**Data glove for ten finger joints**

**Who needs it and why**
- Integrators who set up remote handling and motion capture for one site and one operator need a glove that tells a computer how far each finger is bent.
- They fit it to that operator, keep it running there, and can't send it back for every fault.

**What it must do**
- Right hand, glove size 9; 50 sets a year.
- Measure ten angles: the knuckle and middle joint of each finger, and the thumb's two outer joints. Spread, fingertip joints and wrist aren't needed.
- Cover flat to 80° at the knuckles, 90° at the middle joints, and 50° and 70° at the thumb.
- Repeat within 5° after calibration on a flat hand and a fist; 50 readings a second.

**On the hand**
- Worn mass up to 100 g, without cables.
- Nothing more than 8 mm above the backs of the fingers and knuckles.
- Added resistance up to 30 N·mm at any joint.
- The wrist bends 50° without pulling on the sensing parts.
- Sensing positions can be trimmed to the operator without sewing.
- If a moving sensing part snags, it gives way unharmed and goes back by hand.

**Duty and service**
- Indoors, 10 to 35 °C, with sweat.
- 50,000 full fists before a part wears out.
- One joint's sensor can be changed without scrapping the glove.

**Connection**
- USB 2.0 type A port, 5 V, up to 100 mA; no other supply.
- The operator works up to 2.5 m from the computer.

**Cost**
- €1,200 a set to make, and no more than €3,000 for tooling.

**Maker**
- A small instrument firm with machining, sheet metal, welding, printing, sewing and electronics benches. Suppliers offer moulding, casting, textiles, circuit boards and cable.

**Design reasoning**

**1. What a closing hand asks of a sensor**

The glove drives nothing. The wearer's joints are its hinges, so the load case is a fist: every joint at its limit, the leather folding, and each cable over a knuckle getting longer. I design for 90° at the finger knuckles, 100° at the middle joints, and 55° and 80° at the thumb.

**2. One short sensor across each joint**

- A rotary sensor in line with a joint would sit between neighbouring fingers, where there is no room.
- Pull wires to a box at the wrist would keep the fingers bare. But a wire from a middle joint also crosses the knuckle, about 15 mm above its axis. There 90° adds 15 × π/2 = 24 mm, about as much as the middle joint itself gives.

So each joint gets its own displacement sensor: a tube on the wrist side, and a wire from it to an anchor on the fingertip side. Bending draws the wire out.

At a finger knuckle the wire moves about 0.26 mm a degree. From 20° bent back to 90° that is 110 × 0.26 = 28.6 mm, so the coil is 31.1 mm long. The wire's tip lies 32.8 mm deep at one end of the travel and about 4.2 mm at the other, still inside the coil.

**3. Inductive sensing in a 2 mm tube**

A sliding contact would wear and dislike sweat. A coil needs none. It has 1,860 turns of 0.05 mm copper at a mean diameter of 0.93 mm: 5.4 m of wire, or 47 Ω. Epoxy seals it in a stainless tube, 2.0 mm outside and 1.6 mm inside.

The wire slides in a PTFE-lined polyimide liner with 0.2 mm of play. A flared PPSU bush keeps the bent wire off the steel edge.

**4. A wire that pushes itself home**

A return spring would have to stretch by 29 mm, and there is no length for it on a finger. So the wire must push itself back, yet bend to a radius of about 10 mm.

- Solid 0.3 mm steel would strain 0.15/10 = 1.5 %, about 3,000 MPa, and take a set. Rope can't push.
- A superelastic nickel-titanium tube, 0.25 × 0.15 mm, strains 0.125/10 = 1.25 % and recovers. Its stiffness is about 12 N·mm². A straight column of it as long as the longest bow, about 34 mm, buckles at π² × 12/34² = 0.10 N. I estimate the drag at 0.05 N or less.

A resin-bonded PTFE coat brings it to 0.3 mm and keeps that drag low. A 0.1 mm music-wire filament inside gives the coil something magnetic to sense.

Nothing on the wire's inner end is wider than the 0.5 mm throat. A snag draws it out whole, and its round tip threads in again.

**5. Blocks that peel off**

The sensor and the wire's far end sit in ABS blocks on loop pads, pressed on hook tape that is sewn to the glove. Sewn-down blocks would sit lower but couldn't be trimmed to a hand.

Tape and pad are 0.5 mm each and the blocks 5 mm, so they stand 6 mm above the crest of the glove. The ten pairs weigh about 20 g. In aluminium they would weigh 51 g, take the worn part past 100 g, and put a low-resistance turn round each coil.

At 500 of each a year they are milled. Moulds for both would use up the tooling money.

**6. A bought glove, lined last**

Cutting and sewing our own glove would cost labour and patterns for only 50 gloves a year. We buy an unlined sports glove, punch it, sew on the tapes, lay the leads, and sew in a tricot lining. The 1.8 mm between shell and lining takes a 1.2 mm lead and a 0.3 mm elastic.

**7. Leads that lengthen with the fist**

Five leads cross a knuckle. Each lies in a wide wave of 12 mm radius, ten lead diameters, and an elastic draws it back. The little finger's lead also needs a free bow round the edge of the hand, because its sensor's tail ends over the knuckle.

All ten leave through a webbing keeper at the wrist. Then 75 mm of braid spans a 32 mm chord, so 43 mm is spare. A 50° wrist bend, 28.5 mm from the wrist's axis, takes 25 mm. A printed junction on the cuff clamps braid and main cable, so a tug goes to the cuff.

**8. Electronics off the hand**

Converter and plugs come to about 110 g, more than the whole allowance for the worn part, so they lie on the desk. Each coil times an oscillator. They run in turn, which avoids crosstalk, and each chip also times a fixed coil to cancel the drift of thresholds, supply and clock. That coil doesn't warm with the glove's: from 10 to 35 °C their copper gains 25 × 0.39 % = 10 % in resistance. The error in degrees must be worked out, and a correction added if it's needed. Fourteen oscillators in 20 ms get 1.4 ms each, or some 280 periods of about 5 µs.

**Making, at 50 sets**

- Sensor blocks and anchors: milled ABS, with the screw threads tapped from one flank.
- Bushes and wire ends: turned, with their working bores cut in one chucking.
- Sheaths: cut from hypodermic tube; the tail is crimped after potting.
- Tapes, pads and keeper: cut flat, without dies.
- Lining and tongues: tricot, drawn over a pad and trimmed.
- Junction and converter housings: sintered PA12, so no moulds.
- Boards: etched FR4.
- Bought: glove, screws, wire, liner, cables, plugs and sockets.

**Assembly and service**

1. Bond liner and bush on a mandrel, wind the coil, solder the lead, fit the sheath, pot, and crimp the tail.
2. Bond each filament in its wire, cut the wire to length and crimp its end on. Fit sensors and wire ends in their blocks on the bench, drive the set screws, and stick and sew on the pads.
3. Punch the glove; sew on tapes, keeper and junction base.
4. Thread each wire into its sensor and press each pair of blocks on with the hand flat.
5. Lay the leads, then sew in tongues and lining.
6. Gather the leads in their braid, solder them and the main cable to the junction board, and close the junction. Solder the plug to the cable's other end.
7. Build the converter, plug in, and calibrate.

A worn wire is changed with one set screw. A new sensor means opening the lining, cutting off the shrink sleeve at the braid's end and resoldering one lead.

**Check against the brief**

| Target | Verdict |
|---|---|
| Right hand, size 9 | Met by the bought glove |
| Ten angles and their ranges | Met: 90° and 100° at the fingers for 80° and 90° asked, 55° and 80° at the thumb for 50° and 70° |
| Repeat within 5° | To be tested; I estimate up to 3° between closing and opening, and the coils' warming comes on top |
| 50 readings a second | To be tested |
| Worn mass 100 g | Estimated at 75 g; to be weighed |
| 8 mm height | Met where the glove lies flat along the block: 6.9 mm at a block's top edge over the narrowest tape curve. Elsewhere the gap under a block's ends may be 1.1 mm at most, and is still to be worked out. The little finger's free lead stands farther out, but at the side of the hand |
| 30 N·mm resistance | To be tested. Lead elastic 1.2 N × 11 mm = 13 N·mm, plus about 2 for the wire; leather and lining are still to be added |
| Wrist 50° | Met: 25 mm taken of 43 |
| Trim without sewing | Met for small shifts of an anchor; a knuckle has only 3.6 mm of wire left behind the throat in a fist, and every wire ends 1.2 mm short of its plug when the joint is bent right back. Most sensors' leads need slack between tail and hole, not yet drawn, before their blocks can shift forward |
| Snag release | Met for the wires: 0.3 mm wire, 0.5 mm throat. Missed for the blocks: one that is caught, or the little finger's free lead, can tear off a sewn tape |
| 50,000 fists | To be tested; I estimate 100,000 for the worst wire |
| Sensor changed alone | Met, with some unpicking |
| Sweat, 10 to 35 °C | To be tested; the coil is potted, but the sensor's mouth stays open, and the blackened set screws must become stainless |
| USB, 100 mA | Met: 0.2 W at 5 V is 40 mA |
| 2.5 m reach | Met: two 1.5 m cables |
| €1,200 a set, €3,000 tooling | Not costed; the bought glove, milling and printing serve both, but quotes must settle them |

Weak spots, all still open:

- Seven joints bend back only 4 or 5° before their blocks meet. The buyer must say whether the operator needs more.
- The little finger's free lead can catch on things. It needs a loose cover.
- A hard outside pull, perhaps 12 N, may tear off that finger's small tape, and the other digits have tapes of much the same size. Before release all of these need a stronger seam, which the model still lacks, and a pull test must show that the pads let go before tape, sheath or lead, whichever way block or lead is pulled.
- The rigid junction is longer than the flat of the cuff, so it overhangs, mostly on the little finger's side. Its base must be curved to the cuff.

design.py (build123d, millimetres) builds the pieces and their assembly, and ends with product, the parts list, where each made piece names the folder of its shop programs. Its other words: bodies: what moves as one, the first standing still; joins: how the copies of a body hold; joints: a tree, each at 0 in the pose drawn; flexible: thin and springy; stops: copies that meet at the end of a range; couples: gears, screws, belts and cables; cables: drawn only; order: each copy with the way it comes from, and how far; show: about six seconds of the product at work; stands: false if it is held, hung or bolted down; mounted: what a wall, door or bench holds; beside: lies by the product; slings: cloth or cord fast to two bodies; yearly: how many are made in a year; spec: the ratings, loads, sizes and flows of such a product; drives: what moves each axis. Part 1 of 2:

FILE: design.py
import math
from bisect import bisect
from functools import cache
from itertools import accumulate

from build123d import *


# ---- The glove: a right hand, cuff on z = 0, fingers up, its back toward -y. It is a bought, unlined sports glove, cut flat and sewn along its fingers,
# into which the maker punches the leads' holes. Its leather runs unbroken over the knuckles and up to each tip:
# the roots, sleeves and tips are no panels and have no seams between them, they only let it bend here
LEATHER = 0.8  # stretch-backed glove leather and knit
RIB_PITCH, RIB_DEPTH, RIBBED = 1.6, 0.3, (46, 133)
LEAN = 10  # the knuckles fall by this angle toward the little finger; every cross seam follows them
SEAMS = Rot(0, LEAN, 0)  # the frame in which the sections are trimmed
WRIST_SEAM, KNUCKLE_SEAM = 36, 120  # heights in that frame
SIDE_SEAM = 7  # y where the knit back meets the palm
THUMB_SECTIONS = (-63.5, -81, -107)  # across that frame: palm | root | sleeve | tip
CROWN_X = 5  # the back of the hand is highest here
HAND = [  # z, thumb side, little-finger side, back, palm, width of the round edges, fall of the arch at 45 mm
    (24, -26, 41, -15, 29, 22, 0),  # wrist
    (46, -26, 41, -15, 29, 22, 0),
    (56, -36, 46, -15, 27, 22, 1),
    (69, -39.5, 50, -15, 24, 21, 3),
    (90, -42, 51, -15, 19, 19, 6),
    (110, -43, 52, -15, 14, 17, 8),
    (124, -42, 56, -14.5, 12, 15, 8),
    (136, -38.5, 63, -13, 11.5, 13, 6),
    (150, -35.5, 72, -10, 12, 12, 4),
    (180, -35, 92, -4, 16, 12, 3),
]
FINGERS = {  # centre of the knuckle joint, spread, bend, first bone; spread and bend added at the middle joint, length from there to the tip; half width, half thickness
    "Index": ((-22, 1.1, 131.3), 0, 11, 45, 0, 4, 64.5, 12.5, 10),
    "Middle": ((1.3, -1.7, 129.5), 8, 11, 54.5, 3, 9, 63, 13, 10),
    "Ring": ((21.9, -1, 123.8), 15, 11, 57, 0, 3, 53, 13, 10),
    "Little": ((39.5, 3.7, 117.1), 33, 4, 41, 1, 0, 39.5, 11, 9),
}
RIBS_END = {"Index": 137, "Middle": 135, "Ring": 132, "Little": 121}  # z where the knit ends over each knuckle
FINGER_SECTIONS = {"Index": (157, 177), "Middle": (167, 191), "Ring": (163, 189), "Little": (143, 167)}  # root | sleeve | tip, in the frame of the seams
TAPER = [(0, 1), (0.4, 0.98), (0.7, 0.93), (1, 0.84)]  # from the middle joint to the tip
WEB = (-24, 11, 34)  # along the first bone from the knit's end: where its form begins, and the stretch over which the hand turns into the finger
FINGERTIP = 15  # length of the round end
THUMB = [  # x, low, high, front, rear
    (-98, 127, 131, 25.5, 29.5), (-97.3, 124, 133.2, 22.8, 32.2), (-95, 120.5, 134.8, 20, 35), (-91, 117, 135, 18, 36.5), (-83, 111, 132, 16, 37.5),
    (-71, 103, 126.5, 13.5, 37.5), (-61, 95, 121.5, 12, 37), (-53, 84, 118.5, 10.5, 37), (-46, 72.5, 116.5, 9.5, 37), (-39, 62, 114.5, 9, 37),
    (-28, 54, 110, 8, 35), (-16, 54, 98, 7, 29), (-6, 62, 84, 6, 16),
]
THUMB_JOINS = (4, 11, 20)  # its long seams: which points of a ring
THUMB_BLEND = 0.7  # into the palm
CROTCHES = {  # the slit between two fingers: its bottom, then x, z and the depth of the crest along the left and the right wall
    "First": ((-10.5, 5, 158), [(-11.3, 162, 3), (-10, 182, 4), (-11.5, 200, 5), (-11.5, 222, 4), (-15, 256, 4)], [(-8, 162, -1), (-2.3, 182, -2), (2, 200, 1), (7.5, 222, 3), (17, 256, 7)]),
    "Second": ((18.5, 4, 157), [(17.8, 162, 0), (20.5, 180, -1), (22.8, 198, 1), (28, 222, 4), (31, 254, 8)], [(20.3, 162, 0), (27, 180, 1), (34.7, 198, 3), (41.5, 219, 4), (56, 246, 4)]),
    "Third": ((43.5, 5, 146), [(41.2, 152, -1), (46, 172, -2), (52, 190, -2), (58, 212, -2), (59, 240, -2)], [(48.5, 150, 3), (55.5, 157.5, 4), (64.5, 167, 2), (75, 179, -1), (92, 200, -4)]),
}
CROTCH_SLOPE, CROTCH_CROWN, CROTCH_DEPTHS = 0.22, 13, range(-20, 21, 8)  # the walls follow the fingers' bend, and bulge with this radius
GUSSET_THICK = 0.4
FINE_RIBS, FINE_FURROW = 1.3, 0.2  # pitch and depth of the ribs in the gussets and in the thumb's vent
GUSSETS = {"First": ((-8, 11, 0), -11.5, 10, 12), "Second": ((-8, 10, 0), -11, 10, 11), "Third": ((-18, 22, 12), -9.5, 10, 10)}  # how it is turned; back edge, palm edge, top
RING_POINTS = 32
# Places on a digit are (length from its knuckle, angle from its back toward the little finger).
LONG_SEAMS = {  # between a finger's back, its side strips and its palm
    "Index": [[(16, -100), (106, -100)], [(38, 11), (65, 5), (93, 16), (106, 30)], [(38, 120), (106, 120)]],
    "Middle": [[(40, -50), (77, -48), (114, -58)], [(40, 44), (77, 36), (114, 54)], [(40, 130), (114, 125)], [(40, 230), (114, 235)]],
    "Ring": [[(42, -44), (62, -24), (87, -9), (107, -9)], [(34, 55), (80, 82), (107, 85)], [(34, 135), (107, 165)], [(42, 230), (107, 270)]],
    "Little": [[(36, -45), (55, -20), (66, -11), (78, -12)], [(20, 110), (78, 120)], [(36, 230), (78, 260)]],
}
SEAM_CREASE, SEAM_FADE, STITCH_WIDE = 0.7, 8, 0.5  # how deep a long seam draws in, and the length in which that fades out at its gusset
THUMB_VENT = [(19, 2, 8), (25, -4, 16), (31, -8, 24), (37, -12, 26), (42, -6, 16), (44, 0, 6)]  # a lens of rib knit: length, and the angles of its two edges
VENT_ROWS = (7, 14)  # its two rows of stitches lie so many degrees beyond its edge
PATCH_ROWS = [[(20, 63), (24, 64), (28, 66), (31, 71), (32, 80), (32, 92)], [(20, 68), (24, 69), (27, 71), (29.5, 76), (30.5, 83), (30.5, 92)]]  # the stitches of the patch in the thumb's crotch
SEAM_ROW = [(30, 57), (38, 58), (46, 60), (54, 63), (62, 66)]  # the top-stitching beside the thumb's front seam
GUSSET_ROW = 1.5  # a row of stitches lies so far above each end of a gusset
VENT_D, VENTS = 1.4, {"Index": [(-29.5, 14.2, 223)], "Middle": [(17.9, 14.4, 226.3), (15.6, 10.3, 216)], "Ring": [(49.7, 7.7, 201.9)]}
PUNCH_DEEP = 2.5
WRIST, CUFF_LONG, WEBBING = (67, 44), 45, 1.5
TAB, TAB_FROM, TAB_CORNER = (58, 28), 17, 4
CUFF_AT = Pos(7.5, 7)

# ---- The lining: stretch tricot, which the maker sews in last, over the leads. They lie between it and the shell, clear of the hand
LINING, LINING_UNDER, HEM = 0.4, 2.6, 3  # its thickness, its depth under the outside, and the width in which an edge rises to its seam
LINING_FROM, LINING_OPEN = 42, (72, 88)  # z of its lower seam, and of the gap in its side seam for the thumb's lead
LINING_TURNS = (15, 30, 42, 52, 60, 66, 72, 78, 84, 92)  # the angles of its points round each edge of the hand
TONGUES = {  # each covers a lead from its hole to the lining: the seat of its open end, its width and its length
    "Thumb": ((-38.6, 8.2, 84, -94, 0, 0), 20, 17),
    "Index": ((-32, -8, 127.8, LEAN, 0, -40), 14, 12),
    "Middle": ((-7, -14, 123.4, LEAN, 0, 0), 17, 29),
    "Ring": ((15, -14, 119.5, LEAN, 0, 0), 18, 28),
}
THUMB_CREASE = -40  # the thumb's tongue is tilted by this angle, to face both the ball and the hand's edge

# ---- The wearer's joints, whose axes pass through the ends of the bones: the angle past flat at which block and anchor all but meet,
# the angle in a fist, and the roll of the axis about the bone
DIGITS = {"Thumb": ((-45.7, 23, 88.6), -48, 0, 44, -4, 0), **FINGERS}
JOINTS = {
    "Thumb MCP": (-4, 55, -70), "Thumb IP": (-4, 80, -55),
    "Index MCP": (-20, 90, -5), "Index PIP": (-5, 100, -12),
    "Middle MCP": (-20, 90, 0), "Middle PIP": (-4, 100, 0),
    "Ring MCP": (-20, 90, 2), "Ring PIP": (-4, 100, 2),
    "Little MCP": (-5, 90, 9), "Little PIP": (-4, 100, 14),
}
GRASP = {"Thumb": (28, 45), "Index": (45, 62), "Middle": (45, 58), "Ring": (45, 62), "Little": (50, 60)}

# ---- Low-profile hook tape, which keeps the wire close to the joint: width, length and the radius that it takes on the glove
TAPE = 0.5
HOOK_PITCH, HOOK_FURROW, SELVEDGE = 1.3, 0.12, 1.5  # its rows of hooks, and the plain edge that is stitched
TAPES = {"Back patch": (15, 26, 80), "Wide strip": (14, 24, 25), "Narrow strip": (14, 24, 14), "Wide tag": (14, 17, 20), "Narrow tag": (13, 17, 11),
         "Knuckle band": (25, 11, 100), "Index band": (23, 12, 36), "Short band": (15, 11, 19)}
# Each block's seat (x, y, z, spread, bend, roll) and the tape under it (kind, turn, shift across, shift along)
SENSORS = {
    "Thumb MCP": ((-45.5, 22.2, 71.3, -33, 2, -87), ("Narrow strip", 0, 0, -1)),
    "Thumb IP": ((-70.1, 17.5, 104.3, -55, 8, -56), ("Narrow strip", 0, 0, -1)),
    "Index MCP": ((-23, -11.9, 112.1, 1, 1, -15), ("Back patch", 0, 0, -1)),
    "Index PIP": ((-31, -1.6, 161.7, -1, 16, -39), ("Narrow strip", 0, 0, -1)),
    "Middle MCP": ((0.3, -14.7, 111.4, 5, 1, -2), ("Back patch", 0, 0, -1)),
    "Middle PIP": ((5.4, -4.2, 172.2, 11, 13, -5), ("Wide strip", 0, 0, -2)),
    "Ring MCP": ((20.7, -14.1, 104.8, 4, 2, 6), ("Back patch", 0, 0, -1)),
    "Ring PIP": ((33.8, -3.8, 164.3, 19, 16, 2), ("Wide strip", 0, 0, -2)),
    "Little MCP": ((38.3, -10.6, 100.2, 8, 4, 24), ("Wide strip", 3, 0, -2)),
    "Little PIP": ((57.8, -3.4, 137.4, 29, 2, 33), ("Narrow strip", -18, -0.4, 1)),
}
ANCHORS = {
    "Thumb MCP": ((-56.3, 22.9, 88.3, -33, 2, -87), ("Short band", 0, 0, 0)),
    "Thumb IP": ((-86.1, 20.2, 115.6, -53, 9, -56), ("Narrow tag", 0, 0, 4)),
    "Index MCP": ((-21.6, -10.2, 141.6, 15, 6, -12), ("Index band", 10, -2.5, 0)),
    "Index PIP": ((-31.3, 4.3, 182.9, 1, 14, -41), ("Narrow tag", 0, 0, 6)),
    "Middle MCP": ((4.2, -12.3, 140.1, 15, 10, -2), ("Knuckle band", 11, -3.5, -0.5)),
    "Middle PIP": ((9.6, 1.9, 193.1, 14, 19, -4), ("Wide tag", 0, 0, 4)),
    "Ring MCP": ((25.3, -12, 133.5, 15, 9, 5), ("Knuckle band", -5, 0.5, -1.5)),
    "Ring PIP": ((40.2, 1.7, 183.8, 19, 14, 5), ("Wide tag", 0, 0, 5)),
    "Little MCP": ((43.7, -8.5, 122.8, 25, 9, 24), ("Short band", 3, -1, 0)),
    "Little PIP": ((68.3, -1.8, 154.3, 29, 5, 15), ("Narrow tag", -5, 1.3, 5)),
}

# ---- Sensor block and anchor
BLOCK_WIDE, BLOCK_LONG, BLOCK_HIGH = 11, 28, 5
ANCHOR_LONG, ANCHOR_CORNER = 10, 3
BORE_HIGH = BLOCK_HIGH / 2
EDGE, LEAD_IN = 0.2, 0.3
SEW_D = 1.2
BLOCK_HOLES = [(x, y) for x in (-3.5, 3.5) for y in (-11, 11)]
ANCHOR_HOLES = [(-4, -3), (-3.5, 2.5), (3.5, 2.5), (4, -3)]
BLOCK_SCREWS, ANCHOR_SCREW = (-5.5, 5.5), -0.5  # on the right flank; they are driven on the bench, before the blocks go on the glove
SEAT_D = 2.05  # reamed; 0.05 of play on the sheath
SET_D, SET_PITCH, SET_CORE, SET_POINT, SET_KEY = 1.6, 0.35, 1.25, 0.8, 0.7  # M1.6
TUBE_SCREW, WIRE_SCREW = 4, (5, 0.9)  # lengths, and the dog point's; set to 10 N mm, and the plastic's thread keeps them from turning
PAD_CORNER = {BLOCK_LONG: 1, ANCHOR_LONG: ANCHOR_CORNER}

# ---- The wire. Its far end is crimped into a grooved steel end, and the anchor's dog point stands in the groove: it is held by shape, not by friction.
# It is a superelastic nickel-titanium tube, stiff enough to push itself home and thin enough to last at the joints' radii.
# A silver-grey coat of resin-bonded PTFE lets it slide over the bush's throat, so that drag doesn't draw its bow tight. The coat is scraped off where the end is crimped.
# The coil senses a filament of spring steel on the tube's axis.
WIRE_D, WIRE_COAT, WIRE_BORE, FILAMENT_D = 0.3, 0.025, 0.15, 0.1  # the diameter is over the coat
CORE_END = 4  # the length that is drawn as a piece; its tip is fused shut and round, and adhesive is wicked in along the filament
END_D, NOSE_D, END_BORE, END_FLARE, END_HOLE = 1.5, 0.9, 0.4, 0.7, 1.55
END_FROM, NOSE_FROM, END_TO = 2.5, 5.7, 7  # depths from the anchor's rear face; the wire bends freely in front of the first
GROOVE_D, GROOVE_WIDE = 1, 0.85
GROOVE = [ANCHOR_LONG / 2 + ANCHOR_SCREW + side * GROOVE_WIDE / 2 for side in (-1, 1)]

# ---- The sensor: 2 mm across, and wound 31 mm long for a stroke of 29 mm. Places are depths from its mouth.
SHEATH_D, SHEATH_BORE, SHEATH = 2, 1.6, (0.4, BLOCK_LONG + 9)  # one hard-drawn tube, through the block and on behind it as the tail
NECK_FROM, NECK_D, NECK_BORE, NECK_TAPER, BELL = BLOCK_LONG + 6.5, 1.55, 1.1, 0.5, 0.3  # the tail is crimped on the lead's jacket and ends in a bell mouth
BUSH_LONG, SPIGOT_D, SPIGOT_EDGE = 1.8, 1.57, 0.1  # 0.03 of play for the adhesive
SOCKET_D, SOCKET_FROM = 0.7, 1  # the liner is bonded into the bush, with 0.05 of play: so it lies within 0.025 of the throat's axis, and no resin gets to its bore
LINER_D, LINER_BORE, LINER, PLUG_LONG = 0.65, 0.5, (SOCKET_FROM, NECK_FROM), 0.5
BUSH_FLARE, THROAT_D, FLARE_ANGLE = 1.2, LINER_BORE, 60  # one mandrel runs through throat and liner
THROAT_AT = (BUSH_FLARE - THROAT_D) / 2 / math.tan(math.radians(FLARE_ANGLE / 2))
WINDING_D, WRAP_D, WINDING = 1.2, 1.3, (BUSH_LONG, 32.9)
COIL_WIRE, COIL_TURNS, COIL_OHMS, SUPPLY = 0.05, 1860, 47, 5  # the coil, and the volts from the host
RESIN_GAP = 0.04  # the resin fills its room, but is drawn this much under the bore
TERMINAL, TERMINAL_D, TERMINAL_ARC = (33.1, 34.3), 0.85, 100  # two solder pads on the liner's bare end
JACKET_FROM, LEAD_CORE = 34.7, 0.25  # where the lead's jacket begins, and one of its two cores
PLUG_FACE = LINER[1] - PLUG_LONG
END_CLEAR = 1.2  # each wire is cut to end so far short of the plug with its joint bent right back; in a fist its tip is then 4.1 deep or more

# ---- Harness. Each lead is a high-flex cable, 150 to 275 mm long: two cores and a served shield of 0.025 copper-alloy strands, on an aramid thread
LEAD_D, LEAD_HOLE = 1.2, 2
LEAD_BEND, WAVE_BEND = 4, 10 * LEAD_D
ELASTIC = 0.3  # the thickness of a flat elastic, 3 wide
LEAD_UNDER = LINING_UNDER - ELASTIC - LEAD_D / 2
# A lead that crosses a knuckle lies in one wide wave, which stores at least one and a half times what a fist takes. It is tacked at its hole and past the wave, and slides between these.
# An elastic, whipped to it at both ends of the wave, draws it back with 0.5 N, and 1.2 N in a fist.
# The little finger's tail ends over its knuckle, so its hole is on the hand's side, next to the joint's axis. Up to there its lead lies in a free bow round the hand's edge, which a fist unfolds.
LEAD_RUNS = {  # from the thumb's side, so that none crosses another: the length from the tail to the first corner; under the shell, as (round the hand, z),
               # the first corner, those of the wave and those that are tacked down; and the z at which it reaches its lane
    "Thumb MCP": (4, (-29, 47.5), [], [(-4, 47), (3, 65)], 65),
    "Thumb IP": (2, (-46.5, 79), [(-37, 74), (-33, 51), (-12, 51), (-4, 67)], [], 67),
    "Index PIP": (3, (-32, 132.5), [(-34, 116), (-8, 116), (-8, 92), (-32, 92)], [(-32, 76), (-10, 69)], 69),
    "Index MCP": (3, (-22, 83.5), [], [(-20, 74.5), (-9, 70.5)], 70.5),
    "Middle PIP": (3, (-1, 145.3), [(-15, 115), (17, 115), (17, 91), (-12, 91)], [(-12, 74)], 71.9),
    "Middle MCP": (3, (0.5, 82.5), [], [(1, 75)], 73.3),
    "Ring PIP": (3.5, (20, 140), [(0, 115), (37, 115), (37, 91), (9, 91)], [(9, 75)], 75),
    "Ring MCP": (3, (19.8, 76), [], [], 70),
    "Little MCP": (2.5, (36, 71), [], [(29, 66.6)], 66.6),
    "Little PIP": (7, (52.5, 104), [(45, 100), (28, 92), (36, 72)], [(52, 74), (52, 65.3)], 65.3),
}
BALL_CORNERS = [(-48.5, 12.6, 88), (-39.3, 10.6, 83)]  # the thumb tip's lead first passes under the thumb's ball
ROUND_EDGE = {"Thumb MCP": (-33, 47.5, -2.5), "Little PIP": (58, 113, -12)}  # a corner over the shell, as (round the hand, z, depth), for those that pass round its edge before they dive
LEAD_PITCH = 1.3  # they come down side by side and leave the glove on the hand's side of the wrist, so that it can't tug at a block
OUTLET, OUTLET_AT, OUTLET_SLANT = (14, 2.4), (16, 58.5), 45  # their buttonhole in the knit: size, x and z of their bend, and how they cross it
KEEPER, KEEPER_THICK, KEEPER_SLOT = (24, 13), 1, (OUTLET[0], 4)  # a patch of webbing round the buttonhole, to which each lead is whipped
BUNDLE = [(x, (k - (count - 1) / 2) * LEAD_D) for x, count in ((1.04, 3), (0, 4), (-1.04, 3)) for k in range(count)]
BRAID_D, BOOT_D, BOOT_LONG = 5.2, 6.4, 8  # a sleeve gathers them into a soft braid
LOOP_BEND, LOOP_FROM, LOOP_OUT = 16, -3, -17  # which lies in a free loop over the wrist: its radius, and the x where it and its bend begin
CABLE_D, CABLE_CORE, DRAIN_D = 5.5, 0.58, 0.32  # the main cable: ten twisted pairs of AWG 28 in a shield

# ---- The junction on the cuff: x runs round the wrist toward the little finger, z away from the cuff
JUNCTION, JUNCTION_CORNER, JUNCTION_ON = (42, 16.5, 9.4), 2.5, (7.5, 8.5)  # size, corners, and its x and z on the cuff
JUNCTION_SPLIT, JUNCTION_FLOOR = 5, 1.2  # the halves meet on the cables' axis
JUNCTION_ROOM, JUNCTION_MIDDLE = (28, 13), -1
GRIPS = [(-1, BRAID_D, 4.8, (-18,)), (1, CABLE_D, 4.7, (15, 18.5))]  # each end clamps its cable: side, cable, the bore of the ribs that bite it, and their x
GRIP_RIB = 1.2
JUNCTION_SCREW, JUNCTION_SCREWS = (2.2, 6.5, 4.2, 1.8), [(x, y) for x in (-18, 17) for y in (-5.2, 5.2)]  # diameter, length, head's diameter and height
JUNCTION_PILOT, JUNCTION_HOLE, JUNCTION_POCKET = 1.75, 2.6, (4.6, 2)
JUNCTION_SEWN = [(x, y) for x in (-13, -10, -1, 2) for y in (-4.5, 4.5)]  # six turns of bonded nylon go through each pair of holes and the cuff
PEG = (2, 1.2, 1.2)  # one in each corner of the room locates the cover
STRIP, STRIP_THICK, STRIP_AT = (12, 14.4), 0.8, -2  # the board on which the leads meet the main cable
STRIP_ROWS, STRIP_SHIELD, STRIP_HOLE = ((-2, -0.2), (2.4, 4.2)), -4.6, 0.5  # x of the pad and the plated hole for each core, and of the bar for the shields

# ---- The converter, which lies on the bench
CONVERTER = (108, 122)
BOARD, BOARD_THICK, BOARD_CORNER, BOARD_HOLE, BOARD_AT = (80, 64), 1.6, 2, 3.2, 6
POSTS, POST_D, PILOT = [(x, y) for x in (-35, 35) for y in (-27, 27)], 6.5, (2.3, 10)
CASE_WALL, CASE_FLOOR, CASE_HIGH, CASE_CORNER, PRINT_PLAY = 2.4, 2, 24, 4.5, 0.3
ROOM = tuple(size + 1 for size in BOARD)
CASE = tuple(size + 2 * CASE_WALL for size in ROOM)
TONGUE, HEAD_POCKET, CASE_SCREW = (1, 40, 1.8), (6.2, 3), (2.9, 13, 5.5, 2.4)
CASE_HOLE, RIM_GAP = 3.5, 0.5
FOOT, FEET = (10, 3), [(x, y) for x in (-24, 24) for y in (-28, 28)]
LAMP_AT, LAMP_HOLE = (24, 27), 2.5
RAIL, SERIES_OHMS, TIMING_NF = 3.3, 56, 15  # the oscillators' regulated volts, resistor and capacitor
DSUB_FLANGE, DSUB_SHELL, DSUB_JACKS, DSUB_MATED, DSUB_DEEP = (53.1, 12.5), (38.3, 7.9), 47.04, 6.2, 12.7  # 25-way D-sub, IEC 60807-3
HOOD, HOOD_ENTRY = (54, 40, 15), 10
USB_FACE, USB_DEEP, USB_MOUTH, USB_TONGUE, USB_MATED = (12.1, 11), 16.5, (8.45, 7.78), (5.6, 3.2), 9  # USB 2.0 type B
HOST_SHELL = (12, 12, 4.5)  # USB 2.0 type A
USB_CABLE, USB_BOOT, HOST_BOOT, HOST_AT = 4, (12, 18, 11), (16, 18, 8), (36, 156)  # the lead is 1.5 m long
SOCKET_LEGS = [(3.2, DSUB_JACKS, -22.88), (2.3, 12.04, 24.6)]  # the sockets' mounting holes in the board: diameter, spacing, y


def between(rows, at):
    """The row at this value of the first column, on curves that pass through the rows and never overshoot them."""
    k = min(max(bisect([r[0] for r in rows], at) - 1, 0), len(rows) - 2)
    rates = [[(v - u) / (b[0] - a[0]) for u, v in zip(a, b)] for a, b in zip(rows, rows[1:])]
    slopes = [rates[0], *([2 * p * q / (p + q) if p * q > 0 else 0 for p, q in zip(a, b)] for a, b in zip(rates, rates[1:])), rates[-1]]
    h = rows[k + 1][0] - rows[k][0]
    t = (at - rows[k][0]) / h
    return [(1 + 2 * t) * (1 - t) ** 2 * a + t * (1 - t) ** 2 * h * p + t * t * (3 - 2 * t) * b + t * t * (t - 1) * h * q
            for a, b, p, q in zip(rows[k], rows[k + 1], slopes[k], slopes[k + 1])][1:]


def oval(x0, x1, y0, y1, left=None, right=None, full=2.0):
    """Points at even steps round an oval, from the middle of its back. left, right."""
    y, half, left, right, fine = (y0 + y1) / 2, (y1 - y0) / 2, left or (x1 - x0) / 2, right or (x1 - x0) / 2, []
    for end, way, r in ((x1, 1, right), (x0, -1, left)):
        for a in (math.pi * k / 60 for k in range(61)):
            fine.append((end + way * r * (abs(math.sin(a)) ** (2 / full) - 1), y - way * half * math.copysign(abs(math.cos(a)) ** (2 / full), math.cos(a))))
    fine.append(fine[0])
    run = [0, *accumulate(math.dist(a, b) + 1e-9 for a, b in zip(fine, fine[1:]))]
    spots = [(bisect(run, s := (run[-1] * k / RING_POINTS + right - (x1 - x0) / 2 + 1e-6) % run[-1]) - 1, s) for k in range(RING_POINTS)]
    return [tuple(u + (v - u) * (s - run[i]) / (run[i + 1] - run[i]) for u, v in zip(fine[i], fine[i + 1])) for i, s in spots]


def lofted(rings, joins=(0, 11, 21), seamed=False):
    """A solid through rings of points, in the frame of the seams. Its panels meet at the points joins: smoothly, or in a crease if seamed."""
    wires = []
    for ring in rings:
        ring, edges = ring * 3, []
        for a, b in zip(joins, (*joins[1:], joins[0] + RING_POINTS)):
            ways = [(8 * (ring[k + 1] - ring[k - 1]) - (ring[k + 2] - ring[k - 2])) / 12 for k in (a, b)]
            edges.append(Edge.make_spline(ring[a:b + 1], None if seamed else ways, parameters=list(range(b - a + 1)), scale=False))
        wires.append(SEAMS.inverse() * Wire(edges))
    return Solid.make_loft(wires)


def slab(x=(-200, 200), y=(-100, 100), z=(-50, 300)):
    """What lies between the seams of one panel."""
    return Solid.make_box(x[1] - x[0], y[1] - y[0], z[1] - z[0], Plane((x[0], y[0], z[0])))


def lane(name):
    """Where a finger's share of the knuckles begins and ends, across the frame of the seams."""
    edges = [-200, *((SEAMS.inverse() * Pos(c[0])).position.X for c in CROTCHES.values()), 200]
    k = list(FINGERS).index(name)
    return edges[k], edges[k + 1]


def hand_ring(z, wall, finger=None):
    """The hand's outline at a height, or one finger's share of it, which runs on a little past its seams."""
    x0, x1, y0, y1, edge, arch = between(HAND, z)
    a, b = (e / math.cos(math.radians(LEAN)) + z * math.tan(math.radians(LEAN)) for e in (lane(finger) if finger else (-200, 200)))
    (x0, left), (x1, right) = max((x0, edge), (min(a, x1 - edge) - 8, 6)), min((x1, edge), (b + 8, 6))
    points = oval(x0 + wall, x1 - wall, y0 + wall, y1 - wall, left - wall, right - wall)
    return [Vector(x, y + arch * ((x - CROWN_X) / 45) ** 2, z) for x, y in points]


def ribs(low, high):
    """Heights and depths of the knit's ridges and furrows; they begin and end on a ridge."""
    return [(k * RIB_PITCH / 2, RIB_DEPTH * (k % 2)) for k in range(2 * math.floor(low / RIB_PITCH + 0.5), 2 * math.floor(high / RIB_PITCH + 0.5) + 1)]


def bones(name):
    """The frames of a finger's first bone and of the rest: z along it, its back toward -y."""
    knuckle, spread, bend, length, more_spread, more_bend = DIGITS[name][:6]
    first = Pos(knuckle) * Rot(0, spread, 0) * Rot(-bend, 0, 0)
    return first, first * Pos(0, 0, length) * Rot(0, more_spread, 0) * Rot(-more_bend, 0, 0)


def along_finger(name, s):
    """The frame of a digit's cross section, so far from its knuckle."""
    first, second = bones(name)
    return first * Pos(0, 0, s) if s < DIGITS[name][3] else second * Pos(0, 0, s - DIGITS[name][3])


def knit_end(name):
    """How far from the knuckle the knit ends, along the first bone."""
    first = Plane(bones(name)[0])
    return (RIBS_END[name] - first.origin.Z) / first.z_dir.Z


def finger_ring(name, s, wall, closing=1):
    """A finger's outline, which grows out of its share of the knuckles."""
    length, tip, wide, thick = FINGERS[name][3], *FINGERS[name][6:]
    frame, web = along_finger(name, s), [knit_end(name) + step for step in WEB]
    a, b = ((size * between(TAPER, max(s - length, 0) / tip)[0] - wall) * closing for size in (wide, thick))
    own = [(frame * Pos(x, y)).position for x, y in oval(-a, a, -b, b, full=2.3)]
    share = between([(web[0], 0), (web[1], 0), (web[2], 1), (200, 1)], s)[0]
    return own if s > web[2] else [p + (q - p) * share for p, q in zip(hand_ring(frame.position.Z, wall, name), own)]


@cache
def finger_form(name, wall):
    """A finger. Each ring has a point on every long seam, which draws in."""
    start, straight, seams = knit_end(name) + WEB[0], FINGERS[name][3] + FINGERS[name][6] - FINGERTIP, LONG_SEAMS[name]
    stations = [(start + (straight - start) * k / 22, 1) for k in range(22)]
    stations += [(straight + (FINGERTIP - wall) * math.sin(math.radians(a)), math.cos(math.radians(a))) for a in (0, 16, 32, 46, 58, 69, 78, 85)]
    joins, rings = [round(RING_POINTS * k / len(seams)) for k in range(len(seams) + 1)], []
    for s, closing in stations:
        outline, sunk = (Edge.make_spline(finger_ring(name, s, wall + depth, closing), periodic=True) for depth in (0, SEAM_CREASE))
        turns = [between(seam, min(max(s, seam[0][0]), seam[-1][0]))[0] / 360 for seam in seams]
        rings.append([])
        for seam, a, b, first, last in zip(seams, turns, [*turns[1:], turns[0] + 1], joins, joins[1:]):
            shares = [k / (last - first) - math.sin(math.tau * k / (last - first)) / 8 for k in range(last - first)]  # closer together near the seams
            panel_points = [outline @ ((a + (b - a) * share) % 1) for share in shares]
            panel_points[0] += (sunk @ (a % 1) - panel_points[0]) * min(max(1 + (s - seam[0][0]) / SEAM_FADE, 0), 1)
            rings[-1] += panel_points
    return lofted(rings, joins[:-1], seamed=True)


@cache
def thumb_form(wall, first=0):
    """The thumb with its ball, which sinks into the palm; from a later ring on, it is the ball alone."""
    stations = [THUMB[0][0] + (THUMB[-1][0] - THUMB[0][0]) * (k / 24) ** 1.6 for k in range(25)]
    grid = [[Vector(x, y, z) for z, y in oval(*between(THUMB, x), full=2.2)] for x in stations]
    rings = []
    for k, ring in enumerate(grid):
        before, after = grid[max(k - 1, 0)], grid[min(k + 1, len(grid) - 1)]
        inward = [(after[i] - before[i]).cross(ring[i - 1] - ring[(i + 1) % RING_POINTS]).normalized() for i in range(RING_POINTS)]
        flat = k in (0, len(grid) - 1)
        sunk = [wall + SEAM_CREASE * (i in THUMB_JOINS) * min(max(k - 2, 0) / 3, 1) for i in range(RING_POINTS)]
        rings.append([p + (Vector(0.9 if k == 0 else -1, n.Y, n.Z) * wall if flat else n * d) for p, n, d in zip(ring, inward, sunk)])
    return lofted((rings[:1] + rings[2:])[first:], THUMB_JOINS, seamed=True)


def crotch_outline(name, wall, depth):
    """The slit between two fingers at this depth: its left wall, the two halves of its bottom, its right wall. wall widens it."""
    (x, y, z), left, right = CROTCHES[name]
    middle = sum(math.atan2(p[0] - x, p[1] - z) for p in (left[0], right[0])) / 2
    spread = lambda off: off ** 2 / 2 / CROTCH_CROWN + wall * (1 + 0.35 * (off / CROTCH_CROWN) ** 2)
    sloped = lambda p: Vector(p.X, y + depth + (p.Z - z) * CROTCH_SLOPE, p.Z)
    walls = []
    for rows, way in ((left, -1), (right, 1)):
        pairs = [(rows[max(k - 1, 0)], rows[min(k + 1, len(rows) - 1)]) for k in range(len(rows))]
        outward = [Vector(b[1] - a[1], 0, a[0] - b[0]).normalized() * way for a, b in pairs]
        walls.append(Edge.make_spline([sloped(Vector(r[0], 0, r[1]) + out * spread(depth - r[2])) for r, out in zip(rows, outward)], parameters=[r[1] for r in rows]))
    a, b, low = walls[0] @ 0, walls[1] @ 0, sloped(Vector(x, 0, z) - Vector(math.sin(middle), 0, math.cos(middle)) * spread(depth - (left[0][2] + right[0][2]) / 2))
    across = (b - a) * 0.33
    web = [Edge.make_bezier(end, end - (side % 0) * (end - low).length * 0.5, low + across * way, low) for end, side, way in zip((a, b), walls, (-1, 1))]
    return [walls[0], *web, walls[1]]


@cache
def crotch_form(name, wall):
    """The slit, with bulging walls."""
    outlines = [crotch_outline(name, wall, depth) for depth in CROTCH_DEPTHS]
    return Solid.make_loft([SEAMS.inverse() * Wire([*edges, Edge.make_line(edges[-1] @ 1, edges[0] @ 1)]) for edges in outlines])


@cache
def hand_form(wall):
    """The hand from the wrist to the knuckles."""
    return lofted([hand_ring(HAND[0][0] + 4 * k, wall) for k in range(29)])


def back_rings(wall):
    return [hand_ring(z, wall + rib) for z, rib in [(HAND[0][0], 0), *ribs(*RIBBED)]]


@cache
def stall_form(name, wall):
    """A finger with the slits beside it cut away."""
    k = list(FINGERS).index(name)
    with BuildPart() as form:
        add(finger_form(name, wall))
        for crotch in list(CROTCHES)[max(k - 1, 0):k + 1]:
            add(crotch_form(crotch, wall), mode=Mode.SUBTRACT)
    return form.part


def panel(outside, inside, seams):
    """The skin between two forms, trimmed at its seams."""
    with BuildPart() as skin:
        add(outside)
        add(seams, mode=Mode.INTERSECT)
        add(inside, mode=Mode.SUBTRACT)
    return skin.solids().sort_by(SortBy.VOLUME)[-1]


def stall_seams(name, part):
    """Root, sleeve (over the middle joint) or tip of a digit."""
    k = ("root", "sleeve", "tip").index(part)
    if name == "Thumb":
        return slab(x=(*THUMB_SECTIONS, -200)[k:k + 2][::-1])
    return slab(x=lane(name) if k == 0 or name == "Little" else (-200, 200), z=(KNUCKLE_SEAM, *FINGER_SECTIONS[name], 300)[k:k + 2])


def evenly(rows, step):
    """Rows at about this step of their first column, on the curves between them."""
    count = round((rows[-1][0] - rows[0][0]) / step)
    return [(s := rows[0][0] + (rows[-1][0] - rows[0][0]) * k / count, *between(rows, s)) for k in range(count + 1)]


def thumb_furrow(places):
    """A rib's furrow or a row of stitches, through these places on the thumb."""
    points = []
    for s, angle in places:
        ray = Axis(SEAMS.inverse() * along_finger("Thumb", s) * Rot(0, 0, angle) * Rot(90, 0, 0))
        points.append(max((p for p, _ in thumb_form(0).find_intersection_points(ray)), key=lambda p: p.dot(ray.direction)))
    path = Edge.make_spline(points)
    return Solid.sweep(Face(Wire.make_circle(STITCH_WIDE / 2, Plane(path @ 0, x_dir=(path % 0).cross(ray.direction).cross(path % 0), z_dir=path % 0))), path)


@cache
def thumb_furrows():
    """The ribs of the thumb's knit vent, and the rows of stitches along it, round the crotch patch and beside the front seam."""
    lines = [[(s, low), (s, (low + high) / 2), (s, high)] for s, low, high in evenly(THUMB_VENT, FINE_RIBS)]
    lines += [[(s, high + beyond) for s, _, high in evenly(THUMB_VENT, 2.5)] for beyond in VENT_ROWS]
    return [thumb_furrow(line) for line in (*lines, *PATCH_ROWS, SEAM_ROW)]


def gusset_rows(name):
    """The rows of stitches that hold the ends of the gussets beside a finger."""
    k, rows = list(FINGERS).index(name), []
    for crotch, side in [(c, -1 if n < k else 0) for n, c in enumerate(CROTCHES) if n in (k - 1, k)]:
        level = Plane(gusset_place(crotch)).offset(GUSSETS[crotch][3] + GUSSET_ROW)
        path = SEAMS.inverse() * Edge.make_spline([Vector(crotch_outline(crotch, 0, depth)[side].intersect(level)[0]) for depth in range(-9, 10, 3)])
        rows.append(Solid.sweep(Face(Wire.make_circle(STITCH_WIDE / 2, Plane(path @ 0, x_dir=(path % 0).cross(Axis.Z.direction), z_dir=path % 0))), path))
    return rows


def make_stall(name, part):
    outside, inside = (thumb_form(w) if name == "Thumb" else stall_form(name, w) for w in (0, LEATHER))
    with BuildPart() as room:
        add([inside, *punched(name)])
    with BuildPart() as stall:
        add(panel(outside, room.part, stall_seams(name, part)))
        if part != "tip":
            add(thumb_furrows() if name == "Thumb" else furrows(name) if part == "root" else gusset_rows(name), mode=Mode.SUBTRACT)
    return stall.part


def furrows(name):
    """The ribs of the back run on up to each knuckle."""
    top, sections = RIBS_END[name], []
    for z, rib in ribs(top - 18, top):
        ring = hand_ring(z, rib or -0.1)
        edge = Edge.make_spline(ring[-8:] + ring[:9], parameters=list(range(17)))
        a, b = edge @ 0, edge @ 1
        sections.append(SEAMS.inverse() * Wire([edge, *Wire.make_polygon([b, b + (5, 0, 0), b + (5, -35, 0), a + (-5, -35, 0), a + (-5, 0, 0), a], close=False).edges()]))
    return Solid.make_loft(sections, ruled=True)


def make_back():
    sections = []
    for rings in zip(back_rings(0), back_rings(LEATHER)):
        outer, inner = (Edge.make_spline(r[-11:] + r[:12], parameters=list(range(23))) for r in rings)
        sections.append(SEAMS.inverse() * Wire([outer, Edge.make_line(outer @ 1, inner @ 1), inner, Edge.make_line(inner @ 0, outer @ 0)]))
    with BuildPart() as back:
        add(Solid.make_loft(sections, ruled=True))
        add(slab(y=(-100, SIDE_SEAM), z=(WRIST_SEAM, KNUCKLE_SEAM)), mode=Mode.INTERSECT)
        add([*punched(), buttonhole()], mode=Mode.SUBTRACT)
    return back.part


def palm_form(wall):
    """Hand and thumb, blended where they meet."""
    with BuildPart() as form:
        add(hand_form(wall))
        add(thumb_form(wall))
        fillet(form.edges(Select.NEW), THUMB_BLEND + wall)
    return form.part


def make_palm():
    with BuildPart() as palm:
        add(panel(palm_form(0), palm_form(LEATHER), slab((THUMB_SECTIONS[0], 200), (SIDE_SEAM, 100), (WRIST_SEAM, KNUCKLE_SEAM))))
        add(punched("Thumb"), mode=Mode.SUBTRACT)
    return palm.part


def cloth(outer, inner):
    """A cross section of the lining, between two rows of points."""
    outer, inner = (Edge.make_spline(row, parameters=list(range(len(row)))) for row in (outer, inner))
    return Wire([outer, Edge.make_line(outer @ 1, inner @ 1), inner, Edge.make_line(inner @ 0, outer @ 0)])


def lining_row(z, wall):
    """The lining across the back at one height, in the frame of the seams. Its edges rise to the shell, but for the gap where the thumb's lead comes in."""
    x0, x1, _, _, edge, _ = between(HAND, z)
    left, right, row = x0 + edge, x1 - edge, []
    for x, turn in [*((left, -a) for a in LINING_TURNS[::-1]), *((left + (right - left) * k / 6, 0) for k in range(7)), *((right, a) for a in LINING_TURNS)]:
        gap = turn < 0 and LINING_OPEN[0] <= z <= LINING_OPEN[1]
        from_seam = min(HEM if gap else SIDE_SEAM - on_hand(x, turn, z, LEATHER).Y, z - LINING_FROM)
        depth = LEATHER + (LINING_UNDER - LEATHER) * min(max(from_seam / HEM, 0), 1)
        row.append((SEAMS.inverse() * Pos(on_hand(x, turn, z, depth + wall))).position)
    return row


LINING_HEIGHTS = range(HAND[0][0], RIBBED[1], HEM)


def make_lining():
    """It has the back's outline, and is felled to its side seams and its wrist seam."""
    with BuildPart() as lining:
        add(Solid.make_loft([cloth(lining_row(z, 0), lining_row(z, LINING)) for z in LINING_HEIGHTS], ruled=True))
        add(slab(y=(-100, SIDE_SEAM), z=(WRIST_SEAM, KNUCKLE_SEAM)), mode=Mode.INTERSECT)
    return lining.part


@cache
def tongue_rows(name):
    """A tongue's outer and inner points, row by row from its open end. It follows the leather, and rises to it on three sides."""
    place, wide, long = tongue_place(name), *TONGUES[name][1:]
    forms = [hand_form(LEATHER), thumb_form(LEATHER)] if name == "Thumb" else [finger_form(finger, LEATHER) for finger in FINGERS]
    steps = lambda size: [size * k / round(size / HEM) for k in range(round(size / HEM) + 1)]
    rows = []
    for y in steps(long):
        rows.append(([], []))
        for x in steps(wide):
            ray = Axis(SEAMS.inverse() * place * Pos(x - wide / 2, y))
            hit, normal = max((found for form in forms for found in form.find_intersection_points(ray)), key=lambda found: found[0].dot(ray.direction))
            sag = (LINING_UNDER - LEATHER) * (0 < x < wide and y < long)
            for side, depth in zip(rows[-1], (sag, sag + LINING)):
                side.append(Vector(x - wide / 2, y, (hit - ray.position).dot(ray.direction) - depth / max(abs(normal.dot(ray.direction)), 0.75)))
    return rows


def make_tongue(name):
    with BuildPart() as tongue:
        add(Solid.make_loft([cloth(*row) for row in tongue_rows(name)], ruled=True))
    return tongue.part


def buttonhole():
    """The leads' way out through the knit, in the frame of the seams."""
    with BuildPart() as hole:
        with BuildSketch(Plane(SEAMS.inverse() * OUTLET_WAY)):
            RectangleRounded(*OUTLET, LEAD_D / 2)
        extrude(amount=2 * PUNCH_DEEP, both=True)
    return hole.part


def punched(digit=""):
    """The holes for the leads, or a digit's own and its vents, in the frame of the seams."""
    holes = [(lead_hole(c), LEAD_HOLE) for c in CHANNELS if digit in c] + [(Pos(p) * Rot(70, 0, 0), VENT_D) for p in VENTS.get(digit, ())]
    return [SEAMS.inverse() * place * Solid.make_cylinder(d / 2, 2 * PUNCH_DEEP, Plane.XY.offset(-PUNCH_DEEP)) for place, d in holes]


def gusset_place(name):
    return Pos(CROTCHES[name][0]) * Rot(*GUSSETS[name][0])


def make_gusset(name):
    """White elastic in a crotch; its ribs run from the back to the palm."""
    _, back, palm, top = GUSSETS[name]
    outlines = {wall: [crotch_outline(name, -wall, depth) for depth in CROTCH_DEPTHS] for wall in (0, GUSSET_THICK, GUSSET_THICK - FINE_FURROW)}
    left, bottom, _, right = (edge.length / (FINE_RIBS / 2) for edge in crotch_outline(name, 0, 0))
    rise, half = round(2 * (top + 6) / FINE_RIBS), round(bottom) + 1
    stations = [*((0, k / left) for k in range(rise, 0, -1)), *((1, k / half) for k in range(half)), *((2, k / half) for k in range(half, 0, -1)), *((3, k / right) for k in range(rise))]
    sections = []
    for k, (edge, share) in enumerate(stations):
        under, over = (Edge.make_spline([outline[edge] @ share for outline in outlines[wall]]) for wall in (0, GUSSET_THICK - FINE_FURROW * (k % 2)))
        sections.append(gusset_place(name).inverse() * Wire([under, Edge.make_line(under @ 1, over @ 1), over, Edge.make_line(over @ 0, under @ 0)]))
    with BuildPart() as gusset:
        add(Solid.make_loft(sections, ruled=True))
        add(slab(y=(back, palm), z=(-30, top)), mode=Mode.INTERSECT)
    return gusset.solids().sort_by(SortBy.VOLUME)[-1]


def make_cuff():
    with BuildPart() as cuff:
        with BuildSketch():
            SlotOverall(*(size + 2 * WEBBING for size in WRIST))
            SlotOverall(*WRIST, mode=Mode.SUBTRACT)
        extrude(amount=CUFF_LONG)
    return cuff.part


def make_tab():
    """The hook-and-loop tab that tightens the cuff; it lies over the back and round both edges of the wrist."""
    flat, radius = WRIST[0] - WRIST[1], WRIST[1] / 2 + WEBBING
    wrap = (TAB[0] - flat) / 2 / (radius + WEBBING / 2)
    with BuildPart() as tab:
        with BuildSketch(Plane.XY.offset(TAB_FROM)):
            SlotOverall(flat + 2 * (radius + WEBBING), 2 * (radius + WEBBING))
            SlotOverall(flat + 2 * radius, 2 * radius, mode=Mode.SUBTRACT)
            x, y = flat / 2 + 2 * radius * math.sin(wrap), -2 * radius * math.cos(wrap)
            Polygon((-x, y), (x, y), (flat / 2, 0), (-flat / 2, 0), align=None, mode=Mode.INTERSECT)
        extrude(amount=TAB[1])
        fillet([e for e in tab.edges().filter_by(GeomType.LINE) if abs(e.length - WEBBING) < 0.01], TAB_CORNER)
    return tab.part


def make_keeper():
    """It is box-stitched round the buttonhole, and takes every pull on the wrist's loop off the leads inside."""
    with BuildPart() as keeper:
        with BuildSketch():
            RectangleRounded(*KEEPER, 2 * KEEPER_THICK)
            RectangleRounded(*KEEPER_SLOT, KEEPER_THICK, mode=Mode.SUBTRACT)
        extrude(amount=KEEPER_THICK)
    return keeper.part


def make_tape(kind):
    """Hook tape, curved to the glove; the crest of its underside is the y axis."""
    wide, long, radius = TAPES[kind]
    half = wide / 2 / (radius + TAPE / 2)
    with BuildPart() as tape:
        with BuildSketch(Plane.XZ):
            with BuildLine():
                under, over = (ThreePointArc([(r * math.sin(a), r * math.cos(a) - radius) for a in (-half, 0, half)]) for r in (radius, radius + TAPE))
                Line(under @ 0, over @ 0)
                Line(under @ 1, over @ 1)
            make_face()
            rows = int((wide - 2 * SELVEDGE) / HOOK_PITCH)
            pitch = math.degrees(HOOK_PITCH / (radius + TAPE))
            with Locations((0, -radius)), PolarLocations(radius + TAPE, rows + 1, 90 - rows * pitch / 2, rows * pitch, endpoint=True):
                Rectangle(2 * HOOK_FURROW, HOOK_PITCH / 3, mode=Mode.SUBTRACT)
        extrude(amount=long / 2, both=True)
    return tape.part


def make_pad(long):
    """Loop tape, sewn under a block."""
    with BuildPart() as pad:
        with BuildSketch():
            RectangleRounded(BLOCK_WIDE, long, PAD_CORNER[long])
        extrude(amount=TAPE)
    return pad.part


def make_sensor_block():
    """y points to the fingertip, z away from the glove."""
    with BuildPart() as block:
        with BuildSketch():
            Rectangle(BLOCK_WIDE, BLOCK_LONG)
        extrude(amount=BLOCK_HIGH)
        chamfer(block.edges().group_by(Axis.Z)[-1], EDGE)
        with Locations(*[(x, y, BLOCK_HIGH) for x, y in BLOCK_HOLES]):
            CounterSinkHole(SEW_D / 2, SEW_D / 2 + EDGE, counter_sink_angle=90)
        with Locations(Plane.XZ.offset(BLOCK_LONG / 2) * Pos(0, BORE_HIGH)):
            CounterSinkHole(SEAT_D / 2, SEAT_D / 2 + LEAD_IN, counter_sink_angle=90)
        with Locations(*[Plane.YZ.offset(BLOCK_WIDE / 2) * Pos(y, BORE_HIGH) for y in BLOCK_SCREWS]):
            Hole(SET_D / 2, BLOCK_WIDE / 2)
    return block.part

def make_anchor():
    with BuildPart() as anchor:
        with BuildSketch() as outline:
            Rectangle(BLOCK_WIDE, ANCHOR_LONG)
            fillet(outline.vertices().group_by(Axis.Y)[-1], ANCHOR_CORNER)
        extrude(amount=BLOCK_HIGH)
        chamfer(anchor.edges().group_by(Axis.Z)[-1], EDGE)
        with Locations(*[(x, y, BLOCK_HIGH) for x, y in ANCHOR_HOLES]):
            CounterSinkHole(SEW_D / 2, SEW_D / 2 + EDGE, counter_sink_angle=90)
        with Locations(Plane.XZ.offset(ANCHOR_LONG / 2) * Pos(0, BORE_HIGH)):
            CounterSinkHole(END_HOLE / 2, END_HOLE / 2 + LEAD_IN, END_TO, counter_sink_angle=90)
        with Locations(Plane.YZ.offset(BLOCK_WIDE / 2) * Pos(ANCHOR_SCREW, BORE_HIGH)):
            Hole(SET_D / 2, (BLOCK_WIDE - GROOVE_D / 2) / 2)
    return anchor.part


def turned(*outline):
    """A round piece from its half section, as (diameter, z)."""
    with BuildPart() as piece:
        with BuildSketch(Plane.XZ):
            Polygon(*[(d / 2, z) for d, z in outline], align=None)
        revolve(axis=Axis.Z)
    return piece.part


def tube(bore, outer, start, end):
    return turned((bore, start), (outer, start), (outer, end), (bore, end))


def make_sheath():
    """As crimped: the neck grips the lead's jacket, and the bell mouth keeps the steel's edge off it."""
    start, end = SHEATH
    neck = (NECK_FROM + NECK_TAPER, end - NECK_TAPER)
    wall = lambda body, waist: [(body, start), (body, NECK_FROM), *((waist, z) for z in neck), (waist + BELL, end)]
    return turned(*wall(SHEATH_D, NECK_D), *wall(SHEATH_BORE, NECK_BORE)[::-1])


def make_bush():
    """Its flared mouth leads the wire in. Its socket holds the liner on the throat's axis, and its spigot shuts the sheath before that is filled."""
    return turned((BUSH_FLARE, 0), (SHEATH_D, 0), (SHEATH_D, SHEATH[0]), (SPIGOT_D, SHEATH[0]), (SPIGOT_D, BUSH_LONG - SPIGOT_EDGE), (SPIGOT_D - 2 * SPIGOT_EDGE, BUSH_LONG),
                  (SOCKET_D + 2 * SPIGOT_EDGE, BUSH_LONG), (SOCKET_D, BUSH_LONG - SPIGOT_EDGE), (SOCKET_D, SOCKET_FROM), (THROAT_D, SOCKET_FROM), (THROAT_D, THROAT_AT))


def make_liner_plug():
    """Shuts the liner, so that no resin runs into it."""
    return turned((0, PLUG_FACE), (LINER_BORE, PLUG_FACE), (LINER_BORE, LINER[1]), (0, LINER[1]))


def make_potting():
    """Resin round the coil, its soldered ends and the lead's jacket. It is filled from the tail under vacuum, down to the bush, with the mandrel in the liner."""
    body = SHEATH_BORE - RESIN_GAP
    return turned((WRAP_D, BUSH_LONG), (body, BUSH_LONG), (body, NECK_FROM), (LEAD_D, NECK_FROM + NECK_TAPER - 0.15), (LEAD_D, JACKET_FROM), (0, JACKET_FROM), (0, LINER[1]), (WRAP_D, LINER[1]))


def make_terminal():
    """A solder pad on the liner: one end of the coil meets one core of the lead on it."""
    with BuildPart() as pad:
        with BuildSketch(Plane.XZ.rotated((0, 0, -TERMINAL_ARC / 2))):
            with Locations((LINER_D / 2, TERMINAL[0])):
                Rectangle((TERMINAL_D - LINER_D) / 2, TERMINAL[1] - TERMINAL[0], align=Align.MIN)
        revolve(axis=Axis.Z, revolution_arc=TERMINAL_ARC)
    return pad.part


def make_core():
    """The wire's inner end. Nothing on it is wider than the throat, so it slides out unharmed, and its round tip finds the flare again."""
    with BuildPart() as core:
        Cylinder(WIRE_D / 2, CORE_END - WIRE_D / 2, align=(Align.CENTER, Align.CENTER, Align.MIN))
        with Locations((0, 0, CORE_END - WIRE_D / 2)):
            Sphere(WIRE_D / 2)
        Cylinder(WIRE_BORE / 2, CORE_END - WIRE_D, align=(Align.CENTER, Align.CENTER, Align.MIN), mode=Mode.SUBTRACT)
    return core.part


def make_filament():
    with BuildPart() as filament:
        Cylinder(FILAMENT_D / 2, CORE_END - WIRE_D, align=(Align.CENTER, Align.CENTER, Align.MIN))
    return filament.part


def make_wire_end():
    """z is the depth in the anchor. Its thin nose is crimped on the wire, far from where that bends; the pliers' dents are left off"""
    return turned((END_FLARE, END_FROM), (END_D, END_FROM), (END_D, GROOVE[0]), (GROOVE_D, GROOVE[0]), (GROOVE_D, GROOVE[1]), (END_D, GROOVE[1]), (END_D, NOSE_FROM),
                  (NOSE_D, NOSE_FROM), (NOSE_D, END_TO), (END_BORE, END_TO), (END_BORE, END_FROM + (END_FLARE - END_BORE) / 2))


def make_set_screw(long, dog=0):
    """ISO 4026 with a flat point, or ISO 4028 with a dog point."""
    point = [(SET_POINT, -long), (SET_POINT, dog - long), (SET_D, dog - long)] if dog else [(SET_CORE, -long), (SET_D, (SET_D - SET_CORE) / 2 - long)]
    with BuildPart() as screw:
        add(turned((0, -long), *point, (SET_D, 0), (0, 0)))
        with BuildSketch():
            RegularPolygon(SET_KEY / 2, 6, major_radius=False)
        extrude(amount=-1.5, mode=Mode.SUBTRACT)
    return screw.part


def make_boot():
    """Adhesive-lined heat-shrink sleeve: it binds the ten leads to the end of their braid."""
    return tube(BRAID_D, BOOT_D, 0, BOOT_LONG)


def cable_ways(z):
    """The two cable ways of the junction, whose axis lies at this height; the ribs that are left standing in them bite into the cables."""
    with BuildPart() as ways:
        with BuildSketch(Plane.XY.offset(z)):
            for side, cable, bite, ribs_at in GRIPS:
                end, inner, r = side * JUNCTION[0] / 2, JUNCTION_MIDDLE + side * JUNCTION_ROOM[0] / 2, (cable + PRINT_PLAY) / 2
                outline = [(end, 0), (end, r + 2 * LEAD_IN), (end - side * 2 * LEAD_IN, r), (inner, r), (inner, 0)]
                Polygon(*outline[::side], align=None)
                with Locations(*[(x, bite / 2) for x in ribs_at]):
                    Rectangle(GRIP_RIB, r, align=(Align.CENTER, Align.MIN), mode=Mode.SUBTRACT)
        revolve(axis=Axis((0, 0, z), (1, 0, 0)))
    return ways.part


def make_junction_base():
    """Sewn to the cuff through its floor. The board lies in a rebate, level with the rim."""
    with BuildPart() as base:
        with BuildSketch():
            RectangleRounded(*JUNCTION[:2], JUNCTION_CORNER)
        extrude(amount=JUNCTION_SPLIT)
        chamfer(base.edges().group_by(Axis.Z)[0], LEAD_IN)
        with Locations((JUNCTION_MIDDLE, 0, JUNCTION_FLOOR)):
            Box(*JUNCTION_ROOM, JUNCTION[2], align=(Align.CENTER, Align.CENTER, Align.MIN), mode=Mode.SUBTRACT)
        with Locations((STRIP_AT, 0, JUNCTION_SPLIT)):
            Box(*(size + 0.5 for size in STRIP), 2 * STRIP_THICK, mode=Mode.SUBTRACT)
        add(cable_ways(JUNCTION_SPLIT), mode=Mode.SUBTRACT)
        with Locations(*[(x, y, JUNCTION_SPLIT) for x, y in JUNCTION_SCREWS]):
            CounterSinkHole(JUNCTION_PILOT / 2, JUNCTION_PILOT / 2 + LEAD_IN, counter_sink_angle=90)
        with Locations(*[(x, y, JUNCTION_FLOOR) for x, y in JUNCTION_SEWN]):
            Hole(SEW_D / 2, JUNCTION_FLOOR)
    return base.part


def make_junction_cover():
    """z = 0 is its rim, which holds the board down. Its screws stand on both sides of each cable, and draw the ribs in."""
    high = JUNCTION[2] - JUNCTION_SPLIT
    with BuildPart() as cover:
        with BuildSketch():
            RectangleRounded(*JUNCTION[:2], JUNCTION_CORNER)
        extrude(amount=high)
        fillet(cover.edges().group_by(Axis.Z)[-1], 0.5)
        with Locations((JUNCTION_MIDDLE, 0, 0)):
            Box(*JUNCTION_ROOM, 2 * (high - JUNCTION_FLOOR), mode=Mode.SUBTRACT)
            with GridLocations(*(room - peg - 2 * PRINT_PLAY for room, peg in zip(JUNCTION_ROOM, PEG)), 2, 2), Locations((0, 0, -PEG[2])):
                Box(*PEG[:2], high + PEG[2] - JUNCTION_FLOOR, align=(Align.CENTER, Align.CENTER, Align.MIN))
        add(cable_ways(0), mode=Mode.SUBTRACT)
        with Locations(*[(x, y, high) for x, y in JUNCTION_SCREWS]):
            CounterBoreHole(JUNCTION_HOLE / 2, JUNCTION_POCKET[0] / 2, JUNCTION_POCKET[1], high)
    return cover.part


def make_junction_board():
    with BuildPart() as board:
        with BuildSketch():
            Rectangle(*STRIP)
        extrude(amount=STRIP_THICK)
    return board.part


def make_board():
    with BuildPart() as board:
        with BuildSketch():
            RectangleRounded(*BOARD, BOARD_CORNER)
            with Locations(*POSTS):
                Circle(BOARD_HOLE / 2, mode=Mode.SUBTRACT)
            for hole, apart, y in SOCKET_LEGS:
                with Locations((-apart / 2, y), (apart / 2, y)):
                    Circle(hole / 2, mode=Mode.SUBTRACT)
        extrude(amount=BOARD_THICK)
    return board.part


def make_case():
    """The tray under the board. Its rim stops short of the lid, so that the screws always clamp the board; a tongue along each side locates the lid."""
    rim = BOARD_AT + BOARD_THICK - RIM_GAP
    with BuildPart() as case:
        with BuildSketch():
            RectangleRounded(*CASE, CASE_CORNER)
        extrude(amount=rim)
        chamfer(case.edges().group_by(Axis.Z)[0], 1)
        with BuildSketch(Plane.XY.offset(CASE_FLOOR)):
            RectangleRounded(*ROOM, CASE_CORNER - CASE_WALL)
        extrude(amount=CASE_HIGH, mode=Mode.SUBTRACT)
        with Locations(*[(way * (ROOM[0] + TONGUE[0]) / 2, 0, rim) for way in (-1, 1)]):
            Box(*TONGUE, align=(Align.CENTER, Align.CENTER, Align.MIN))
        with BuildSketch(Plane.XY.offset(CASE_FLOOR)):
            with Locations(*POSTS):
                Circle(POST_D / 2 + 1.5)
        extrude(amount=BOARD_AT - CASE_FLOOR)
        with Locations(*[Pos(x, y) * Rot(180, 0, 0) for x, y in POSTS]):
            CounterBoreHole(CASE_HOLE / 2, HEAD_POCKET[0] / 2, HEAD_POCKET[1], BOARD_AT)
    return case.part


def make_lid():
    """Its four posts clamp the board; z = 0 is the board's upper face."""
    high = CASE_HIGH - BOARD_AT - BOARD_THICK
    with BuildPart() as lid:
        with BuildSketch():
            RectangleRounded(*CASE, CASE_CORNER)
        extrude(amount=high)
        fillet(lid.edges().group_by(Axis.Z)[-1], 2)
        with BuildSketch():
            RectangleRounded(*ROOM, CASE_CORNER - CASE_WALL)
            with Locations(*POSTS):
                Circle(POST_D / 2, mode=Mode.SUBTRACT)
        extrude(amount=high - CASE_FLOOR, mode=Mode.SUBTRACT)
        with Locations(*[(way * (ROOM[0] + TONGUE[0]) / 2, 0, 0) for way in (-1, 1)]):
            Box(TONGUE[0] + 2 * PRINT_PLAY, TONGUE[1] + 2 * PRINT_PLAY, 2 * (TONGUE[2] + PRINT_PLAY), mode=Mode.SUBTRACT)
        for (wide, tall), way in ((DSUB_FLANGE, -1), (USB_FACE, 1)):
            with Locations((0, way * (ROOM[1] + CASE_WALL) / 2, 0)):
                Box(wide + 2 * PRINT_PLAY, CASE_WALL + 1, 2 * (tall + PRINT_PLAY), mode=Mode.SUBTRACT)
        with Locations(*[Pos(x, y) * Rot(180, 0, 0) for x, y in POSTS]):
            Hole(PILOT[0] / 2, PILOT[1])
        with Locations((*LAMP_AT, high)):
            Hole(LAMP_HOLE / 2, CASE_FLOOR)
    return lid.part


def d_shape(grow=0):
    """The shell of a 25-way D-sub, IEC 60807-3."""
    with BuildSketch() as shell:
        Trapezoid(DSUB_SHELL[0] + 2 * grow + 1, DSUB_SHELL[1] + 2 * grow, 80, rotation=180)
        fillet(shell.vertices(), 2 + grow)
    return shell.sketch


def make_dsub_socket():
    """Stands on the board; its flange is y = 0 and its mouth faces -y."""
    face = Plane.XZ.shift_origin((0, 0, DSUB_FLANGE[1] / 2))
    with BuildPart() as socket:
        Box(DSUB_FLANGE[0], 2.5, DSUB_FLANGE[1], align=(Align.CENTER, Align.MIN, Align.MIN))
        Box(DSUB_FLANGE[0], DSUB_DEEP, 2.5, align=(Align.CENTER, Align.MIN, Align.MIN))
        Box(DSUB_SHELL[0], DSUB_DEEP, DSUB_FLANGE[1] - 2, align=(Align.CENTER, Align.MIN, Align.MIN))
        extrude(face * d_shape(), DSUB_MATED)
        with BuildSketch(face):
            with GridLocations(DSUB_JACKS, 0, 2, 1):
                RegularPolygon(2.7, 6)
                Circle(1.2, mode=Mode.SUBTRACT)
        extrude(amount=DSUB_MATED)
    return socket.part
